Owners who take a turbocharged road car to track days want less back pressure than the standard pipe and its catalytic converter give. They need an exhaust downpipe without a converter, for track use only, from the turbine outlet to the underfloor exhaust. An amateur fits and removes it with hand tools in a cramped engine bay. It is seen under the open bonnet, meets road salt and carries the seller's name.

The turbine housing has a flat face, an 88 mm bore and a counterbore 4 mm deep for a 93 mm pilot. The car's own V-band clamp grips a 116 mm rim with a 4.3 mm edge and a 20° back. The car's outlet sleeve takes a 76.2 mm pipe end, 448 mm along the turbine axis from the housing's face, 525 mm beside it and turned 47° from it. Supports are one M8 point on the engine and two, 22 mm apart, on the body. Two M18 x 1.5 oxygen sensors reach 25 to 28 mm past their seats. A heat shield's edge needs an M6 point for 20 N.

The maker is a general fabrication firm with sheet, machining, tube and welding departments. It can buy castings, forgings, pressings, springs, fasteners, trade exhaust fittings, plating and heat treatment.

| Target | Limit |
|---|---|
| Yearly volume | 400 |
| Works cost | €220 at most |
| Mass | 5 kg at most |
| Longest object that passes into the bay | 600 mm |
| Clear bore, sensors out | 70 mm or more |
| Gas | 900 °C, 1 bar gauge, no leaks |
| Engine rock | 3° each way |
| Turning the outlet end to find its place | 15° each way or more |
| Straight end for the sleeve | 45 mm or more |
| Sensor ports | 10 mm of thread, tip 5 mm into the gas, or more |

---

**What the pipe has to survive**

The ends lie √(448² + 525²) = 690 mm apart. Pressure is a small load: 0.1 N/mm² x 41 mm / 1.1 mm gives 3.7 MPa in the thinnest bent wall. Heat, engine movement and fitting in the bay decide the design.

**Design decisions**

1. **Split the pipe below the first turn.** One piece is at least 690 mm long and cannot pass the 600 mm limit. With a joint under the elbow, the upper half is 258 mm between end centres and the lower half 440 mm. Adding the end radii keeps them under 370 and 530 mm. A third piece would add a joint and cost without need.

2. **Use a joint that turns freely.** A three-bolt flange on a circle of about 115 mm would need slots nearly 40 mm long to give 15° each way, and three nuts in a tight bay. A slip joint turns, but is hard to keep gas-tight. A V-band turns all round while slack and closes with one nut.
   - The rims are 103.6 mm, for a catalogue 3 1/2 in clamp, with 4.3 mm edges and 20° backs.
   - An 85.6 mm spigot centres in an 86 mm recess. It is 2.5 mm long in a 3 mm depth, so the flat faces meet first.
   - The floor of the clamp's V stays 1.7 mm clear of the rims, so it wedges and doesn't bottom.
   - At 10 N m the M8 bolt pulls about 10 / (0.2 x 0.008) = 6.25 kN. Gas pushes the joint apart with 0.1 x π/4 x 86² = 580 N.
   - The band's full section carries about 6,250 / (22 x 1.2) = 237 MPa; half-hard 301 yields near 760 MPa cold. Each loop's two slotted legs carry about 6,250 / (2 x 8.5 x 1.2) = 306 MPa, so the nut stays at the clamp's catalogue torque of 10 N m.

3. **Keep the first turn wide.** The bore limit rules out 63.5 mm tube, which leaves 60.5 mm at a 1.5 mm wall. The outlet sets 76.2 mm below the joint. The elbow is 82.55 mm: its area is 18% larger than that of 76.2 mm tube, which cuts the loss in this turn by about 28% at the same flow. The lower flange narrows the bore from 79.5 to 73.2 mm over 7 mm. The price is a second set of bending tools and a larger clamp.

4. **Make the inlet taper from sheet.** A cast inlet needs a pattern that 400 a year would have to pay for. A straight cone unrolls into a flat blank. It tapers 6° a side, and an 8° mitre at its wide end completes the elbow's 87° to a 95° turn. The flange's 88 mm bore opens into a wider cone, so no edge there faces the gas.

5. **Bend at 1.5 diameters, one bend to a tube.** Two diameters won't fit: the elbow has 120 mm of sideways room, and a radius of 165 mm needs 156 mm. The radii are 124 mm for the elbow and 114.3 mm below. The outside of each bend thins from 1.5 to about 1.1 mm. The lower run needs turns of 50°, 45° and 61° in different planes, with only 24 and 40 mm of straight between them. That is too short for a clamp die to grip, so three tubes are bent on one set of tools and welded. The outlet then lies as asked: 448 mm along, 525 mm beside and turned 47°.

6. **Put a flexible section directly after the joint.** A rigid pipe would carry engine rock into its welds; a sprung ball joint moves but can leak. A bought bellows unit, 102 mm long and 76.5 mm in bore, bends 4° each way. Its liner shields the plies, and its mesh limits stretch and keeps stones off.

7. **Support both sides of the flex.**
   - The upper bracket is a 3 mm strap with a 110° saddle on the elbow and a long arm. The arm lies 148 mm from the centre of the turbine face, measured square to its flat side, so heating by 600 K moves its root 148 x 17.5e-6 x 600 = 1.6 mm.
   - The 100 mm arm must bend this far: 1.5 x 170,000 x 3 x 1.6 / 100² = 122 MPa if the ear can tilt, and twice that if the bolt holds it square.
   - Its 17 x 9 mm slot gives the bolt 4.5 mm each way along the pipe.
   - The lower bracket is bent 3 mm plate on the middle bend, with two 10.5 mm holes for the M8 bolts.

8. **Set sensor depth with the bosses.** The first sensor stands in the cone and the second low on the elbow. Along the sensors' axes, their seats are 17.6 and 15.5 mm from the gas, so the shortest sensor stands at least 7.4 mm into the gas. A tapped tab on the cone takes the shield, whose 20 N stresses it to 20 x 15 / (12 x 2.5² / 6) = 24 MPa, under half its hot yield, and a thin curved plate on the elbow takes the name.

9. **Use 304 stainless for everything welded into the pipe.** Coated mild steel would lose its coating at the welds and in the heat. Grade 321 resists long heating better but costs more, and the cost aim decides for 304. Road salt can pit it at heated welds; a salt test must show whether it needs a better grade. A wall of 2 mm would add about 0.75 kg and bring the pipe close to the mass limit; 1.5 mm is enough for the pressure.

**Making 400 a year**

- Three flanges: CNC turned from thick-walled tube, so that faces, tapers and spigots run true.
- Cone: laser cut, rolled and seam welded; the sensor hole is drilled after rolling.
- Elbow and three lower bends: rotary draw bent long over a mandrel, then trimmed square. The elbow's hole is drilled after bending.
- Bosses: turned from bar and tapped; the front one's saddle is milled.
- Brackets, tab and badge plate: laser cut, then rolled or bent.
- Bought: the V-band clamp, the flex unit and a silver-plated all-metal lock nut. Nylon would melt, and the plating prevents galling.

**Welding up and fitting**

1. Jig the elbow; TIG weld on the cone, inlet flange and upper flange, with argon inside.
2. Dress the seam between cone and elbow flush, because the badge plate crosses it. Add the bosses, tab, badge plate and upper bracket. Chase the threads.
3. Weld the lower flange and lower bend into the flex unit. The flange's neck lies bare for 5 mm, for the torch.
4. Add the middle bend, tail pipe and lower bracket.
5. Polish and leak test both halves, then the clamped pair.
6. In the car, clamp the inlet loosely, bring the halves together, spring the clamp over the rims and start the nut.
7. Turn the lower half into line, fit the sleeve, bracket bolts and sensors, then tighten from the turbo rearward.

**Check against the brief**

| Target | Verdict |
|---|---|
| 400 a year | Met: about 8 a week, by batch processes and catalogue parts |
| €220 | Not costed yet; quotes are needed. Served by 304, the rolled cone, one set of tools for three bends, and the bought clamp and flex |
| 5 kg | Met: about 4.0 kg |
| 600 mm into the bay | Met: under 370 and 530 mm |
| 70 mm bore | Met: 73.2 mm nominal, about 72 mm where a bend is 2% oval |
| 900 °C | To be tested: 304 scales above about 870 °C in on-and-off heat. The wall runs cooler than the gas; if not by enough, it needs a grade such as 310. The flex's maker must state its limit |
| 1 bar, no leaks | To be tested on every pipe; V-band faces that seep need a gasket |
| Engine rock 3° | To be tested in the car: the flex bends 4° each way, but rocking also shifts the joint sideways. The buyer must give the roll axis, to work this out first |
| Turning 15° | Met: free all round with the nut slack |
| 45 mm straight end | Met: 55 mm |
| Sensor thread and depth | Met: 12.7 mm of thread at the shortest side, 7.4 mm into the gas |

Weak spots still open:

- The clamp may relax in the heat, as the crowns of its retainers see an estimated 600 MPa. The nut must be retightened after the first hot run, and the clamp's maker must confirm its pull when hot.
- If its bolt holds the ear square, the upper strap reaches about 245 MPa, above the cold yield of 304, and may take a small set. The pipe also grows about 1.4 mm along the slot; the ear must slip there, or the strap is strained edgewise. Even 122 MPa is above the hot yield of 304, about 90 MPa at 550 °C. The arm must be longer or thinner, and its bolt sprung so that the ear tilts and slips. Both then need a heat-cycle test.
- The gas widens suddenly behind the inlet flange, and meets a 0.85 mm edge where the liner ends at the lower bend. Both cost a little flow; a back pressure below the standard pipe's isn't shown until both pipes are measured.
- To part the halves, the nut must come right off and the clamp be drawn back by hand under the upper bracket. This is to be tried in the car; if it catches, the ear must sit higher.
- The inlet flange must be tried on a real housing before the first batch.

design.py (build123d, millimetres) builds the pieces and their assembly, and ends with product, the parts list, where each made piece names the folder of its shop programs. Its other words: bodies: what moves as one, the first standing still; joins: how the copies of a body hold; joints: a tree, each at 0 in the pose drawn; after: joints that move first; holds_by: the pair that keeps a setting, or hand, or load; flexible: thin and springy; loops: pins that close a linkage; order: each copy with the way it comes from, and how far; show: about six seconds of the product at work; stands: false if it is held, hung or bolted down; mounted: what a wall, door or bench holds; comes_out: pulls right out; flexes: a piece that bends as the hinge; part_of: the larger machine; in_place: wound, tied or threaded where it sits; yearly: how many are made in a year; spec: the ratings, loads, sizes and flows of such a product; turn: leaves its place by turning.

FILE: design.py
"""Two-piece stainless turbo downpipe without converter: inlet elbow, V-band joint, flex section and tail pipe."""
import math

from build123d import *


JOINT_HEIGHT, JOINT_LEAN = 271, 24
BEVEL, BURR = 0.5, 0.2

# Tubes of 3 1/4 and 3 in, as trimmed; each is bent long, at 1.5 diameters, with ball mandrel and wiper die
WALL = 1.5
ELBOW_D, ELBOW_R, ELBOW_CLOCK = 82.55, 124, 222
PIPE_D, PIPE_R, PIPE_CLOCK, MIDDLE_CLOCK, TAIL_CLOCK = 76.2, 114.3, 13, -68, -32
ELBOW = [("FEED", 15), ("BEND", 87, ELBOW_R), ("FEED", 3)]
LOWER_BEND = [("FEED", 57), ("BEND", 50, PIPE_R), ("FEED", 5)]
# The last two bends are too close for the clamp die, so a flush weld joins two tubes between them
MIDDLE_BEND = [("FEED", 19), ("BEND", 45, PIPE_R), ("FEED", 20)]
TAIL_PIPE = [("FEED", 20), ("BEND", 61, PIPE_R), ("FEED", 55)]

# The inlet taper is a straight rolled cone, mitred at its wide end and welded flush to the elbow
CONE_L, CONE_ANGLE, CONE_MITRE, MITRE_SHIFT = 77, 6, 8, 0.7
SEAM_GAP = 0.2  # welded along its underside

# V-band flanges; z runs from the sealing face into the hub
V_ANGLE, RIM_W = 20, 4.3  # flank and rim edge of standard V-band flanges
INLET_RIM_D, INLET_HUB_D, INLET_BORE, INLET_L = 116, 105, 88, 16  # rim of a 4 in V-band flange
NOSE_D, NOSE_L = 93, 3  # a pilot inside the flat sealing land
CONE_SOCKET_D, CONE_SOCKET_L = 100.2, 3
RIM_D, HUB_D, HUB_L = 103.6, 90, 11  # rim of a 3 1/2 in V-band flange
JOINT_BORE, SPIGOT_D, SPIGOT_L, RECESS_D, RECESS_L = 79.5, 85.6, 2.5, 86, 3
SOCKET_D, SOCKET_L = 83.6, 5  # takes a tube end that is 2% oval
WELD_ROOM, NECK_L, FUNNEL_L = 5, 8, 7  # the neck lies bare for the torch before it enters the flex unit

# Bungs for M18 x 1.5 oxygen sensors
BUNG_D, SENSOR_THREAD, SENSOR_PITCH = 25, 18, 1.5
FRONT_BUNG_H, FRONT_BUNG_Z, FRONT_BUNG_CLOCK, FRONT_BUNG_LEAN = 16, 39, 163, 17
REAR_BUNG_H, REAR_BUNG_ANGLE, REAR_BUNG_CLOCK = 12, 18, 97
SADDLE_R, FRONT_HOLE, BUNG_FOOT, REAR_HOLE, REAR_SPIGOT_D = 48, 20, 3.5, 22, 21.8

# Catalogue V-band clamp for 3 1/2 in flanges; its gap faces x and its M8 T-bolt lies along y
CLAMP_CLOCK = -38
RETAINER_T, RETAINER_BEND, RETAINER_TIP_R, CROWN_GAP = 2, 1.5, 48, 1.7  # roll-formed strip, whose flanks spring
RETAINER_PITCH, RETAINER_GAP = 108, 5
BAND_W, BAND_T = 22, 1.2
BAND_ARC = 100  # band and loops are one strip, drawn in three lengths that meet where it uncurls
SPOT_D, SPOT_DENT, BACK_SPOT, SIDE_SPOTS = 5.5, 0.25, 20, (80, 98, 111)  # spot welds, in degrees from the band's middle
LOOP_ANGLE, LOOP_LEAD, LAP_ANGLE, LAP_GAP = 20.5, 2, 25, 0.02  # the spot welds close the lap
SLOT_W, SLOT_BACK, SLOT_ANGLE = 13.5, 14, 216
PIN_D, HEAD_DIMPLE, BOLT_D, BOLT_PITCH, BOLT_L, THREAD_L = 16, 1.5, 8, 1.25, 95, 50
PIN_PLAY, BOLT_HOLE = 0.3, 8.4
SLEEVE_D, SLEEVE_L = 12.5, 24
NUT_AF, NUT_H, NUT_CROWN = 13, 8, 2
NUT_OFF, JAW_SWING = 32 * 360, 11  # so far open, and drawn back by hand, the clamp passes over the rims

# Flex unit of 3 x 4 in
FLEX_L, FLEX_BORE, FLEX_ANGLE = 102, 76.5, 4
RING_D, RING_L, RING_T, RING_BEND = 94, 11.8, 1, 2.3
FUSED_L = 0.5  # ring, mesh and cuff end flush, and are fused into one gas-tight edge
MESH_D, MESH_T, MESH_SHOULDER, MESH_BEND = 98, 0.7, 4, 3
MESH_ROWS, MESH_LOOPS, MESH_EYE, ROW_PITCH, ROW_W, ROW_BULGE = 11, 60, 2.6, 6.4, 3.6, 0.6
BELLOWS_T, BELLOWS_BEND, CORRUGATIONS, CUFF_L, END_DROP = 0.5, 1.8, 9, 15, 2  # two plies of 0.25
LINER_T = 0.8

# Brackets for M8 bolts, tab for an M6 screw, and badge plate; bend radii are those of the mid-thickness
PLATE_T, PLATE_R = 3, 5.5
STRAP_R = ELBOW_D / 2 + PLATE_T / 2 + 0.4
STRAP_WRAP, STRAP_L = 110, 130
STRAP = [("BEND", STRAP_WRAP, STRAP_R), ("FEED", STRAP_L)]
STRAP_W, STRAP_ANGLE, STRAP_CLOCK = 16, 5.5, -11.5
EAR_W, EAR_DROP, EAR_L, FLARE_L, EAR_SLOT, EAR_SLOT_AT = 24, 2, 54, 42, (17, 9), 30
BRACKET = [("BEND", -55, PLATE_R), ("FEED", 24)]
BRACKET_W, BRACKET_HOLE, BRACKET_PITCH, BRACKET_HOLE_AT, CORNER_R = 44, 10.5, 22, 10, 4
BRACKET_LEG = (18.4, 17, 16.8)  # lengths along its root, which follows the pipe
BRACKET_KNEE, BRACKET_CLOCK = (46, 30, 37), -60
TAB = [("FEED", 10), ("BEND", 28, 4.25), ("FEED", 19)]
TAB_T, TAB_W, TAB_THREAD, TAB_Z, TAB_CLOCK, TAB_SKEW = 2.5, 12, 6, 40, 107, 12
BADGE_T, BADGE_L, BADGE_ARC, BADGE_R = 1, 45, 26, 50
BADGE_ANGLE, BADGE_CLOCK, BADGE_SHIFT = 80, 132, 4


def tan(angle):
    return math.tan(math.radians(angle))


def swing(angle, radius):
    """The move round a bend: from heading along z toward x, or away from x if the angle is negative."""
    centre = math.copysign(radius, angle)
    return Pos(centre, 0, 0) * Rot(0, angle, 0) * Pos(-centre, 0, 0)


def route(steps):
    """The centre line of a tube or strip that starts at the origin along z, and the frame at its end."""
    edges, here = [], Location()
    for word, size, *radius in steps:
        if word == "FEED":
            edges.append(Edge.make_line((0, 0, 0), (0, 0, size)).moved(here))
            here *= Pos(0, 0, size)
        else:
            edges.append(Edge.make_three_point_arc((0, 0, 0), swing(size / 2, *radius).position, swing(size, *radius).position).moved(here))
            here *= swing(size, *radius)
    return edges, here


def end_of(steps):
    return route(steps)[1]


def flat_after(steps):
    """The mid-plane of a strip where these steps end; x runs on along the strip."""
    return Plane(end_of(steps) * Rot(0, -90, 0))


def around(clock, radius):
    """Where a strip starts that wraps anticlockwise round z."""
    return Rot(0, 0, clock) * Plane((radius, 0, 0), x_dir=(-1, 0, 0), z_dir=(0, 1, 0)).location


def in_elbow(angle):
    return end_of([ELBOW[0], ("BEND", angle, ELBOW_R)])


def on_elbow(angle, clock):
    """A place on the elbow's skin; z points out of it, x upstream."""
    return in_elbow(angle) * Rot(0, 0, clock) * Pos(ELBOW_D / 2, 0, 0) * Rot(0, 90, 180)


def on_cone(z, clock):
    """A place on the cone's skin; z points out of it, x upstream."""
    return Rot(0, 0, clock) * Pos(ELBOW_D / 2 + z * tan(CONE_ANGLE), 0, z) * Rot(0, 90 + CONE_ANGLE, 180)


MITRE = Pos(0, 0, CONE_L) * Rot(0, CONE_MITRE, 0)
FRONT_PORT = on_cone(FRONT_BUNG_Z, FRONT_BUNG_CLOCK)
REAR_PORT = on_elbow(REAR_BUNG_ANGLE, REAR_BUNG_CLOCK)
TAB_EYE = flat_after(TAB).location * Pos(-TAB_W / 2, 0)


def hub_and_taper(hub_d, hub_end, rim_d, face):
    return [(hub_d - 2 * BEVEL, hub_end), (hub_d, hub_end - BEVEL), (hub_d, face + RIM_W + (rim_d - hub_d) / 2 * tan(V_ANGLE)), (rim_d, face + RIM_W)]


def land_and_pilot(rim_d, face, pilot_d, pilot_end):
    return [(rim_d, face + BEVEL), (rim_d - 2 * BEVEL, face), (pilot_d, face), (pilot_d, pilot_end + BEVEL), (pilot_d - 2 * BEVEL, pilot_end)]


def socket(d, mouth, depth, bore):
    return [(d + 2 * BEVEL, mouth), (d, mouth - BEVEL), (d, mouth - depth), (bore, mouth - depth)]


# Turned outlines as (diameter, z), each from the hub's end toward the sealing face
INLET_BACK = hub_and_taper(INLET_HUB_D, INLET_L, INLET_RIM_D, NOSE_L)
INLET_FACE = land_and_pilot(INLET_RIM_D, NOSE_L, NOSE_D, 0)
INLET_INSIDE = [*socket(CONE_SOCKET_D, INLET_L, CONE_SOCKET_L, INLET_BORE), (INLET_BORE, BEVEL), (INLET_BORE + 2 * BEVEL, 0)]
UPPER_BACK = hub_and_taper(HUB_D, HUB_L, RIM_D, 0)
UPPER_FACE = land_and_pilot(RIM_D, 0, SPIGOT_D, -SPIGOT_L)
UPPER_INSIDE = [*socket(SOCKET_D, HUB_L, SOCKET_L, JOINT_BORE), (JOINT_BORE, -SPIGOT_L)]
NECK_END = HUB_L + WELD_ROOM + NECK_L
LOWER_BACK = [(PIPE_D - 2 * BEVEL, NECK_END), (PIPE_D, NECK_END - BEVEL), (PIPE_D, HUB_L), *UPPER_BACK]
LOWER_FACE = UPPER_FACE[:2]
LOWER_INSIDE = [(PIPE_D - 2 * WALL, NECK_END), (PIPE_D - 2 * WALL, RECESS_L + FUNNEL_L), (JOINT_BORE, RECESS_L),
                (RECESS_D, RECESS_L), (RECESS_D, BEVEL), (RECESS_D + 2 * BEVEL, 0)]

# A loop runs along its retainer, out round the pin, and back to a lap on itself
CROWN_R = RIM_D / 2 + CROWN_GAP
BAND_R = CROWN_R + RETAINER_T + BAND_T / 2
LAP_R, LOOP_R = BAND_R + BAND_T + LAP_GAP, PIN_D / 2 + PIN_PLAY + BAND_T / 2
PIN_R = math.hypot(BAND_R + LOOP_R, LOOP_LEAD)
PIN_X, PIN_Y = PIN_R * math.cos(math.radians(LOOP_ANGLE)), PIN_R * math.sin(math.radians(LOOP_ANGLE)) - PIN_PLAY  # drawn up against the loop
FOOT_START = LOOP_ANGLE + math.degrees(math.asin(LOOP_LEAD / PIN_R))
LAP_START = LOOP_ANGLE + math.degrees(math.acos((LAP_R - LOOP_R) / PIN_R))
LOOP = [("BEND", LAP_ANGLE, LAP_R), ("FEED", PIN_R * math.sin(math.radians(LAP_START - LOOP_ANGLE))),
        ("BEND", 180 + LAP_START - FOOT_START, LOOP_R), ("FEED", LOOP_LEAD), ("BEND", FOOT_START + BAND_ARC / 2 - 180, BAND_R)]

# Inside radii of the flex unit's layers, which are squeezed together at each end
CUFF_R = FLEX_BORE / 2
MESH_R = CUFF_R + BELLOWS_T
RING_R = MESH_R + MESH_T
BARREL_R = MESH_D / 2 - ROW_BULGE - MESH_T


def turned(outline):
    with BuildPart() as part:
        with BuildSketch(Plane.XZ):
            Polygon(*[(d / 2, z) for d, z in outline], align=None)
        revolve(axis=Axis.Z)
    return part.part


def ring(bore, d, z0, z1):
    return turned([(bore, z0), (d, z0), (d, z1), (bore, z1)])


def thin_wall(points, radius, thickness):
    """A wall round z, on the outside of a rounded line of (radius, z) that rises."""
    with BuildPart() as part:
        with BuildSketch(Plane.XZ):
            with BuildLine():
                FilletPolyline(*points, radius=radius)
                offset(amount=thickness, side=Side.RIGHT)
            make_face()
        revolve(axis=Axis.Z)
    return part.part


def tube(d, steps):
    with BuildPart() as part:
        with BuildSketch():
            Circle(d / 2)
            Circle(d / 2 - WALL, mode=Mode.SUBTRACT)
        sweep(path=Wire(route(steps)[0]))
        chamfer([end.outer_wire().edge() for end in part.faces().filter_by(GeomType.PLANE)], BURR)
    return part.part


def strip(thickness, width, steps):
    with BuildPart() as part:
        with BuildSketch():
            Rectangle(thickness, width)
        sweep(path=Wire(route(steps)[0]))
    return part.part


def with_port(shell, port, d):
    """A deburred hole through one wall."""
    with BuildPart() as part:
        add(shell)
        with Locations(port):
            Hole(d / 2, BUNG_D / 2)
        chamfer(part.edges(Select.LAST).filter_by(GeomType.BSPLINE), BURR)
    return part.part


def make_inlet_flange():
    return turned(INLET_BACK + INLET_FACE + INLET_INSIDE[::-1])


def make_inlet_cone():
    length = CONE_L + ELBOW_D * tan(CONE_MITRE)
    wide, walls = ELBOW_D + 2 * length * tan(CONE_ANGLE), 2 * WALL * math.hypot(1, tan(CONE_ANGLE))
    with BuildPart() as part:
        add(turned([(ELBOW_D, 0), (wide, length), (wide - walls, length), (ELBOW_D - walls, 0)]))
        split(bisect_by=Plane(MITRE), keep=Keep.BOTTOM)
        Box(wide, SEAM_GAP, length, align=(Align.MIN, Align.CENTER, Align.MIN), mode=Mode.SUBTRACT)
    return with_port(part.part, FRONT_PORT, FRONT_HOLE)


def make_elbow():
    return with_port(tube(ELBOW_D, ELBOW), REAR_PORT, REAR_HOLE)


def make_front_bung():
    """Its foot is a slanted saddle, which sets its height and lean on the cone."""
    with BuildPart() as part:
        Cylinder(BUNG_D / 2, 2 * FRONT_BUNG_H)
        Hole(SENSOR_THREAD / 2)
        chamfer(part.faces().sort_by(Axis.Z)[-1].edges(), BEVEL)
        with Locations(Rot(0, -FRONT_BUNG_LEAN, 0) * Pos(0, 0, -SADDLE_R) * Rot(0, 90, 0)):
            Cylinder(SADDLE_R, 2 * BUNG_D, mode=Mode.SUBTRACT)
    return part.part


def make_rear_bung():
    with BuildPart() as part:
        Cylinder(BUNG_D / 2, REAR_BUNG_H, align=(Align.CENTER, Align.CENTER, Align.MIN))
        Cylinder(REAR_SPIGOT_D / 2, BUNG_FOOT, align=(Align.CENTER, Align.CENTER, Align.MAX))
        Hole(SENSOR_THREAD / 2)
        chamfer(part.faces().sort_by(Axis.Z)[-1].edges(), BEVEL)
    return part.part


def make_badge_plate():
    return strip(BADGE_T, BADGE_L, [("BEND", BADGE_ARC, BADGE_R)])


def make_shield_tab():
    with BuildPart() as part:
        add(strip(TAB_T, TAB_W, [*TAB[:2], ("FEED", TAB[2][1] - TAB_W / 2)]))
        with Locations(TAB_EYE):
            Cylinder(TAB_W / 2, TAB_T)
            Hole(TAB_THREAD / 2, TAB_T)
    return part.part


def strap_arm():
    sections = [(-STRAP_L, 0, STRAP_W), (-EAR_L - FLARE_L, 0, STRAP_W), (-EAR_L, -EAR_DROP, EAR_W), (0, -EAR_DROP, EAR_W)]
    with BuildSketch() as arm:
        Polygon(*[(x, y - w / 2) for x, y, w in sections], *[(x, y + w / 2) for x, y, w in sections[::-1]], align=None)
        fillet(arm.vertices().group_by(Axis.X)[-1], PLATE_T / 2)
        with Locations((-EAR_SLOT_AT, -EAR_DROP)):
            SlotOverall(*EAR_SLOT, rotation=90, mode=Mode.SUBTRACT)
    return arm.sketch


def make_upper_bracket():
    """A saddle on the elbow, and a long arm that gives as the pipe grows; its slotted ear stays above the clamp, which opens under it."""
    with BuildPart() as part:
        add(strip(PLATE_T, STRAP_W, STRAP[:1]))
        with BuildSketch(flat_after(STRAP)):
            add(strap_arm())
        extrude(amount=PLATE_T / 2, both=True)
    return part.part


def make_upper_flange():
    return turned(UPPER_BACK + UPPER_FACE + UPPER_INSIDE[::-1])


def make_lower_flange():
    return turned(LOWER_BACK + LOWER_FACE + LOWER_INSIDE[::-1])


def v_line(out):
    """The V that lies on the backs of both flanges, or its parallel so far out."""
    tip, crown = [(r, RIM_W + (RIM_D / 2 - r) * tan(V_ANGLE) + out * math.hypot(1, tan(V_ANGLE))) for r in (RETAINER_TIP_R, CROWN_R + out)]
    return FilletPolyline(tip, crown, *[(r, -z) for r, z in (crown, tip)], radius=RETAINER_BEND + out)


def make_retainer():
    with BuildPart() as part:
        with BuildSketch(Plane.XZ):
            with BuildLine():
                inner, outer = v_line(0), v_line(RETAINER_T)
                for end in (0, 1):
                    Line(inner @ end, outer @ end)
            make_face()
        revolve(axis=Axis.Z)
        for side in (-1, 1):
            split(bisect_by=Plane(Rot(0, 0, side * RETAINER_PITCH / 2) * Rot(90 * side, 0, 0)).offset(RETAINER_GAP / 2))
    return part.part


def dents(angles, radius):
    """Places on the outside of a strip that is wrapped round z, in degrees from the band's middle."""
    return Locations(*[Rot(0, 0, 180 + angle) * Plane.YZ.offset(radius + BAND_T / 2).location for angle in angles])


def make_band():
    with BuildPart() as part:
        with Locations(around(180 - BAND_ARC / 2, BAND_R)):
            add(strip(BAND_T, BAND_W, [("BEND", BAND_ARC, BAND_R)]))
        with dents((-BACK_SPOT, BACK_SPOT), BAND_R):
            Hole(SPOT_D / 2, SPOT_DENT)
    return part.part


def make_loop():
    """Its slot lets the bolt swing as the clamp opens."""
    start = around(-LAP_START - LAP_ANGLE, LAP_R)
    with BuildPart() as part:
        with Locations(start):
            add(strip(BAND_T, BAND_W, LOOP))
        with Locations(start * end_of(LOOP[:2]) * Pos(0, 0, -SLOT_BACK)):
            add(strip(2 * BAND_T, SLOT_W, [("FEED", SLOT_BACK), ("BEND", SLOT_ANGLE, LOOP_R)]), mode=Mode.SUBTRACT)
        for angles, radius in ((SIDE_SPOTS[:1], BAND_R), (SIDE_SPOTS[1:], LAP_R)):
            with dents(angles, radius):
                Hole(SPOT_D / 2, SPOT_DENT)
    return part.part


def tee(stem_d, stem_l):
    """A cross pin along y, with a stem along z."""
    with BuildPart() as part:
        Cylinder(PIN_D / 2, BAND_W, rotation=(90, 0, 0))
        chamfer(part.edges().filter_by(GeomType.CIRCLE), BEVEL)
        Cylinder(stem_d / 2, stem_l, align=(Align.CENTER, Align.CENTER, Align.MIN))
    return part.part


def make_t_bolt():
    with BuildPart() as part:
        add(tee(BOLT_D, BOLT_L))
        chamfer(part.edges().sort_by(Axis.Z)[-1], BEVEL)
        with Locations((0, 0, -PIN_D / 2)):
            Hole(BOLT_D / 2, HEAD_DIMPLE)
    return part.part


def make_trunnion():
    """Its sleeve stands through the loop's slot, and keeps it captive."""
    with BuildPart() as part:
        add(tee(SLEEVE_D, SLEEVE_L))
        Hole(BOLT_HOLE / 2)
    return part.part


def make_lock_nut():
    with BuildPart() as part:
        with BuildSketch():
            RegularPolygon(NUT_AF / 2, 6, major_radius=False)
        extrude(amount=NUT_H - NUT_CROWN)
        with Locations((0, 0, NUT_H - NUT_CROWN / 2)):
            Cone(NUT_AF / 2, (NUT_AF - NUT_CROWN) / 2, NUT_CROWN)
        Hole(BOLT_D / 2)
    return part.part


def make_liner():
    return ring(FLEX_BORE - 2 * LINER_T, FLEX_BORE, NECK_L, FLEX_L - NECK_L)


def make_bellows():
    """The corrugations clear the liner and the mesh; the two at the ends are lower."""
    root, crest = CUFF_R + 2 * BELLOWS_T, BARREL_R - 1.2 * BELLOWS_T
    step = (FLEX_L - 2 * CUFF_L) / (2 * CORRUGATIONS - 1)
    levels = [CUFF_R, crest - END_DROP, *[root, crest] * (CORRUGATIONS - 2), root, crest - END_DROP, CUFF_R]
    folds = [(r, CUFF_L + k * step) for k in range(2 * CORRUGATIONS) for r in levels[k:k + 2]]
    return thin_wall([(CUFF_R, FUSED_L), *folds, (CUFF_R, FLEX_L - FUSED_L)], BELLOWS_BEND, BELLOWS_T)


def make_mesh():
    """Knitted wire: raised rows, with a ring of eyes between each two."""
    knee = RING_L + MESH_T
    end = [(MESH_R, FUSED_L), (MESH_R, knee), (BARREL_R - MESH_SHOULDER, knee), (BARREL_R, RING_L + MESH_SHOULDER)]
    with BuildPart() as part:
        add(thin_wall([*end, *[(r, FLEX_L - z) for r, z in end[::-1]]], MESH_BEND, MESH_T))
        with BuildSketch(Plane.XZ):
            with Locations((BARREL_R + MESH_T, FLEX_L / 2)), GridLocations(0, ROW_PITCH, 1, MESH_ROWS - 1):
                Ellipse(ROW_BULGE, ROW_W / 2)
        revolve(axis=Axis.Z)
        with Locations(*[(0, 0, FLEX_L / 2 + (k - MESH_ROWS // 2) * ROW_PITCH) for k in range(MESH_ROWS)]), PolarLocations(BARREL_R, MESH_LOOPS):
            Box(4 * MESH_T, MESH_EYE, MESH_EYE, mode=Mode.SUBTRACT)
    return part.part


def make_end_ring():
    """Flared toward the mesh. It carries the fused edge, which the fillet weld to the tube melts again, down to the cuff."""
    with BuildPart() as part:
        add(thin_wall([(RING_R, 0), (RING_R, RING_L), (RING_D / 2, RING_L)], RING_BEND, RING_T))
        add(ring(FLEX_BORE, 2 * RING_R, 0, FUSED_L))
    return part.part


def make_lower_bend():
    return tube(PIPE_D, LOWER_BEND)


def make_middle_bend():
    return tube(PIPE_D, MIDDLE_BEND)


def make_tail_pipe():
    return tube(PIPE_D, TAIL_PIPE)


def bracket_leg():
    edge = BRACKET_W / 2
    with BuildSketch() as leg:
        with BuildLine():
            root = ThreePointArc(*[(-length, y) for length, y in zip(BRACKET_LEG, (edge, 0, -edge))])
            Polyline(root @ 1, (0, -edge), (0, edge), root @ 0)
        make_face()
    return leg.sketch


def bracket_ear():
    with BuildSketch() as ear:
        Rectangle(BRACKET[-1][1], BRACKET_W, align=(Align.MAX, Align.CENTER))
        fillet(ear.vertices().group_by(Axis.X)[-1], CORNER_R)
        with Locations((-BRACKET_HOLE_AT, 0)), GridLocations(0, BRACKET_PITCH, 1, 2):
            Circle(BRACKET_HOLE / 2, mode=Mode.SUBTRACT)
    return ear.sketch

def make_lower_bracket():
    with BuildPart() as part:
        add(strip(PLATE_T, BRACKET_W, BRACKET[:1]))
        for steps, flat in (([], bracket_leg()), (BRACKET, bracket_ear())):
            with BuildSketch(flat_after(steps)):
                add(flat)
            extrude(amount=PLATE_T / 2, both=True)
    return part.part


# Frames along the gas path, outward from the clamped joint
JOINT = Pos(0, 0, JOINT_HEIGHT) * Rot(0, -JOINT_LEAN, 0)
ELBOW_AT = JOINT * Pos(0, 0, HUB_L - SOCKET_L) * Rot(0, 0, ELBOW_CLOCK)
CONE_AT = ELBOW_AT * end_of(ELBOW)
INLET_AT = CONE_AT * MITRE * Pos(-MITRE_SHIFT, 0, INLET_L - CONE_SOCKET_L) * Rot(180, 0, 0)
LOWER_AT = JOINT * Rot(180, 0, 0)
FLEX_AT = LOWER_AT * Pos(0, 0, HUB_L + WELD_ROOM)
BEND_AT = FLEX_AT * Pos(0, 0, FLEX_L - NECK_L) * Rot(0, 0, PIPE_CLOCK)
SEAM_AT = BEND_AT * end_of(LOWER_BEND)
MIDDLE_AT = SEAM_AT * Rot(0, 0, MIDDLE_CLOCK)
TAIL_AT = MIDDLE_AT * end_of(MIDDLE_BEND) * Rot(0, 0, TAIL_CLOCK)

# Frames of the clamp, and of the fittings on the tubes
CLAMP_AT = JOINT * Rot(0, 0, CLAMP_CLOCK)
JAWS_AT = [CLAMP_AT, CLAMP_AT * Rot(180, 0, 0)]
RETAINERS_AT = [CLAMP_AT * Rot(0, 0, 180 + k * RETAINER_PITCH) for k in (-1, 0, 1)]
BOLT_AT, TRUNNION_AT = [CLAMP_AT * Pos(PIN_X, y, 0) * Rot(-90, 0, 0) for y in (-PIN_Y, PIN_Y)]
FRONT_BUNG_AT = CONE_AT * FRONT_PORT * Rot(0, FRONT_BUNG_LEAN, 0)
BADGE_AT = ELBOW_AT * on_elbow(BADGE_ANGLE, BADGE_CLOCK) * Pos(BADGE_SHIFT, 0, BADGE_T / 2) * Rot(0, 90, 0) * Rot(90, 0, 0) * swing(BADGE_ARC / 2, BADGE_R).inverse()
TAB_AT = CONE_AT * on_cone(TAB_Z, TAB_CLOCK) * Rot(0, 0, TAB_SKEW) * Pos(0, 0, TAB_T / 2) * Rot(0, 90, 180)
STRAP_AT = ELBOW_AT * in_elbow(STRAP_ANGLE) * around(STRAP_CLOCK - STRAP_WRAP, STRAP_R)
BRACKET_AT = SEAM_AT * Pos(BRACKET_KNEE) * around(BRACKET_CLOCK, 0)

if __name__ == "__main__":
    retainer, loop, end_ring = make_retainer(), make_loop(), make_end_ring()
    assembly = Compound(children=[
        INLET_AT * make_inlet_flange(),  # Inlet flange-1
        CONE_AT * make_inlet_cone(),  # Inlet cone-1
        ELBOW_AT * make_elbow(),  # Elbow-1
        FRONT_BUNG_AT * make_front_bung(),  # Front bung-1
        ELBOW_AT * REAR_PORT * make_rear_bung(),  # Rear bung-1
        BADGE_AT * make_badge_plate(),  # Badge plate-1
        TAB_AT * make_shield_tab(),  # Shield tab-1
        STRAP_AT * make_upper_bracket(),  # Upper bracket-1
        JOINT * make_upper_flange(),  # Upper flange-1
        CLAMP_AT * make_band(),  # Band-1
        *[side * loop for side in JAWS_AT],  # Loop
        *[place * retainer for place in RETAINERS_AT],  # Retainer
        BOLT_AT * make_t_bolt(),  # T-bolt-1
        TRUNNION_AT * make_trunnion(),  # Trunnion-1
        TRUNNION_AT * Pos(0, 0, SLEEVE_L) * make_lock_nut(),  # Lock nut-1
        LOWER_AT * make_lower_flange(),  # Lower flange-1
        FLEX_AT * make_liner(),  # Liner-1
        FLEX_AT * make_bellows(),  # Bellows-1
        FLEX_AT * make_mesh(),  # Mesh-1
        FLEX_AT * end_ring,  # End ring-1
        FLEX_AT * Pos(0, 0, FLEX_L) * Rot(180, 0, 0) * end_ring,  # End ring-2
        BEND_AT * make_lower_bend(),  # Lower bend-1
        MIDDLE_AT * make_middle_bend(),  # Middle bend-1
        TAIL_AT * make_tail_pipe(),  # Tail pipe-1
        BRACKET_AT * make_lower_bracket(),  # Lower bracket-1
    ])


def point(frame, z=0):
    return list((frame * Pos(0, 0, z)).position)


def way(frame, direction=(0, 0, 1)):
    return list((frame * Pos(direction)).position - frame.position)


def put(copy, frame, direction=(0, 0, 1), travel=30):
    return {"put": [copy], "from": way(frame, direction), "travel": travel}


def m8(male, start, end):
    return [{"male": male, "d": BOLT_D, "pitch": BOLT_PITCH, "from": [0, 0, start], "to": [0, 0, end]}]


def jaw(name, side, loop, after):
    root = side * Rot(0, 0, 180 + BAND_ARC / 2) * Pos(BAND_R, 0, 0)
    return {"name": name, "type": "hinge", "on": "upper half", "moves": name, "at": point(root), "axis": way(root, (0, 0, -1)),
            "range": [0, JAW_SWING], "flexes": loop, "after": {"slacken": NUT_OFF, **after}}


STEEL = {"material": "stainless steel 304", "finish": "polished stainless steel"}
MADE = ["Inlet flange", "Inlet cone", "Elbow", "Front bung", "Rear bung", "Badge plate", "Shield tab", "Upper bracket", "Upper flange",
        "Lower flange", "Lower bend", "Middle bend", "Tail pipe", "Lower bracket"]
FLEX_UNIT = {**STEEL, "bought": "exhaust flex coupling for 76.2 tube, 102 long, two-ply bellows, interlock liner, knitted mesh, seal-welded ends", "finish": "stainless steel"}
CLAMP_UNIT = {**STEEL, "bought": "V-band clamp 3 1/2 in for 103.6 rims, spot-welded half-hard 301, M8 A4-80 T-bolt, 10 N m", "material": "stainless spring steel 301"}
FLEX = ["End ring-1", "Bellows-1", "Liner-1", "Mesh-1", "End ring-2"]
CLAMP = ["Band-1", "Loop-1", "Loop-2", "Retainer-1", "Retainer-2", "Retainer-3", "T-bolt-1", "Trunnion-1"]

# TIG welds, with argon inside; their beads aren't drawn
WELDS = [("Inlet flange-1", "Inlet cone-1"), ("Inlet cone-1", "Elbow-1"), ("Elbow-1", "Upper flange-1"),
         ("Front bung-1", "Inlet cone-1"), ("Shield tab-1", "Inlet cone-1"),
         ("Rear bung-1", "Elbow-1"), ("Badge plate-1", "Elbow-1"), ("Upper bracket-1", "Elbow-1"),
         ("Lower flange-1", "Bellows-1"), ("Lower flange-1", "End ring-1"), ("Lower bend-1", "Bellows-1"), ("End ring-2", "Lower bend-1"),
         ("Lower bend-1", "Middle bend-1"), ("Middle bend-1", "Tail pipe-1"), ("Lower bracket-1", "Middle bend-1")]
# The bought units come spot welded, and seal welded at the end rings
UNIT_WELDS = [("Band-1", "Retainer-2"), ("Loop-1", "Retainer-3"), ("Loop-2", "Retainer-1"),
              ("Bellows-1", "Liner-1"), ("Bellows-1", "End ring-1"), ("Bellows-1", "End ring-2")]

product = {
    "name": "Turbo downpipe",
    "yearly": 400,
    "part_of": "car exhaust",
    "stands": False,
    "mounted": ["Inlet flange-1", "Upper bracket-1"],  # the car also holds the lower bracket and the outlet
    "pieces": {
        **{name: {**STEEL, "folder": name.lower().replace(" ", "_")} for name in MADE},
        **{name: {**CLAMP_UNIT, "flexible": True} for name in ("Band", "Loop")},
        "Retainer": CLAMP_UNIT,
        "T-bolt": {**CLAMP_UNIT, "material": "stainless steel 316", "threads": m8(True, BOLT_L - THREAD_L, BOLT_L)},
        "Trunnion": {**CLAMP_UNIT, "material": "stainless steel 316"},
        "Lock nut": {**STEEL, "bought": "all-metal lock nut ISO 7042 M8 A2, silver plated against galling", "finish": "silver", "threads": m8(False, 0, NUT_H)},
        **{name: {**FLEX_UNIT, "flexible": True} for name in ("Liner", "Bellows", "Mesh")},
        "End ring": FLEX_UNIT,
    },
    "bodies": {
        "upper half": ["Elbow-1"],  # with the back of the clamp, which floats on the rims once it is open
        "head jaw": ["Loop-1", "Retainer-3"],
        "nut jaw": ["Loop-2", "Retainer-1"],
        "bolt": ["T-bolt-1"],
        "trunnion": ["Trunnion-1"],
        "nut": ["Lock nut-1"],
        "lower half": ["Lower flange-1", *FLEX[:-1]],
        "tail": ["End ring-2", "Lower bend-1", "Middle bend-1", "Tail pipe-1", "Lower bracket-1"],
    },
    "joins": [[a, b, "weld"] for a, b in WELDS + UNIT_WELDS] + [["Retainer-2", "Upper flange-1", "clamp"]],
    "joints": [
        jaw("head jaw", JAWS_AT[0], "Loop-1", {"nut jaw": 0}),
        jaw("nut jaw", JAWS_AT[1], "Loop-2", {"head jaw": JAW_SWING}),
        {"name": "rock", "type": "hinge", "on": "head jaw", "moves": "bolt", "at": point(BOLT_AT), "axis": way(JOINT)},
        {"name": "draw", "type": "slide", "on": "bolt", "moves": "trunnion", "at": point(TRUNNION_AT), "axis": way(BOLT_AT),
         "range": [0, NUT_OFF / 360 * BOLT_PITCH]},
        {"name": "slacken", "type": "screw", "on": "bolt", "moves": "nut", "at": point(BOLT_AT), "axis": way(BOLT_AT),
         "pitch": BOLT_PITCH, "range": [0, NUT_OFF], "comes_out": True},
        {"name": "swivel", "type": "hinge", "on": "upper half", "moves": "lower half", "at": point(JOINT), "axis": way(JOINT),
         "after": {"slacken": 720}, "holds_by": ["Retainer-2", "Lower flange-1"]},
        {"name": "flex", "type": "ball", "on": "lower half", "moves": "tail", "at": point(FLEX_AT, FLEX_L / 2), "axis": way(FLEX_AT),
         "range": {"tilt": [-FLEX_ANGLE, FLEX_ANGLE], "lean": [-FLEX_ANGLE, FLEX_ANGLE], "turn": [-1, 1]}, "flexes": "Bellows-1"},
    ],
    "loops": [{"between": ["trunnion", "nut jaw"], "at": point(TRUNNION_AT), "axis": way(JOINT)}],
    "order": [
        {"group": "upper half", "steps": [
            {"put": ["Elbow-1"]},
            put("Inlet cone-1", CONE_AT),
            put("Inlet flange-1", INLET_AT, (0, 0, -1)),
            put("Upper flange-1", LOWER_AT),
            put("Front bung-1", FRONT_BUNG_AT),
            put("Rear bung-1", ELBOW_AT * REAR_PORT),
            put("Shield tab-1", TAB_AT, (1, 0, 0)),
            put("Badge plate-1", BADGE_AT, (-1, 0, 0)),
            put("Upper bracket-1", STRAP_AT * end_of([("BEND", STRAP_WRAP / 2, STRAP_R)]), (-1, 0, 0))]},
        {"group": "lower half", "steps": [
            {"put": FLEX},
            put("Lower flange-1", JOINT),
            put("Lower bend-1", BEND_AT),
            put("Middle bend-1", MIDDLE_AT),
            put("Tail pipe-1", TAIL_AT),
            put("Lower bracket-1", BRACKET_AT)]},
        {"put": ["@upper half"]},
        put("@lower half", LOWER_AT),
        {"put": CLAMP, "in_place": "opened"},  # sprung open over the rims, as one unit
        put("Lock nut-1", BOLT_AT, travel=BOLT_L / 2),
    ],
    "spec": {
        "grams": 4000,
        "mates": [["Front bung-1", "M18x1.5"], ["Rear bung-1", "M18x1.5"], ["Shield tab-1", "M6"]],
        "flows": [{"of": "exhaust gas", "bar": 1, "in": point(INLET_AT, 60), "out": point(TAIL_AT * end_of(TAIL_PIPE), -100), "bore": 70}],
        "loads": [{"in": "Elbow-1", "bar": 1}, {"joint": "slacken", "newton_metres": 10}],
    },
    "show": [
        {"move": {"slacken": NUT_OFF}, "seconds": 1},
        {"move": {"head jaw": JAW_SWING, "nut jaw": JAW_SWING}, "seconds": 0.5},
        {"move": {"swivel": 25}, "seconds": 0.8},
        {"move": {"swivel": 0}, "seconds": 0.8},
        {"move": {"head jaw": 0, "nut jaw": 0}, "seconds": 0.5},
        {"move": {"slacken": 0}, "seconds": 1},
        {"move": {"flex.tilt": FLEX_ANGLE}, "seconds": 0.5},
        {"move": {"flex.tilt": -FLEX_ANGLE}, "seconds": 0.7},
        {"move": {"flex.tilt": 0}, "seconds": 0.5},
    ],
}
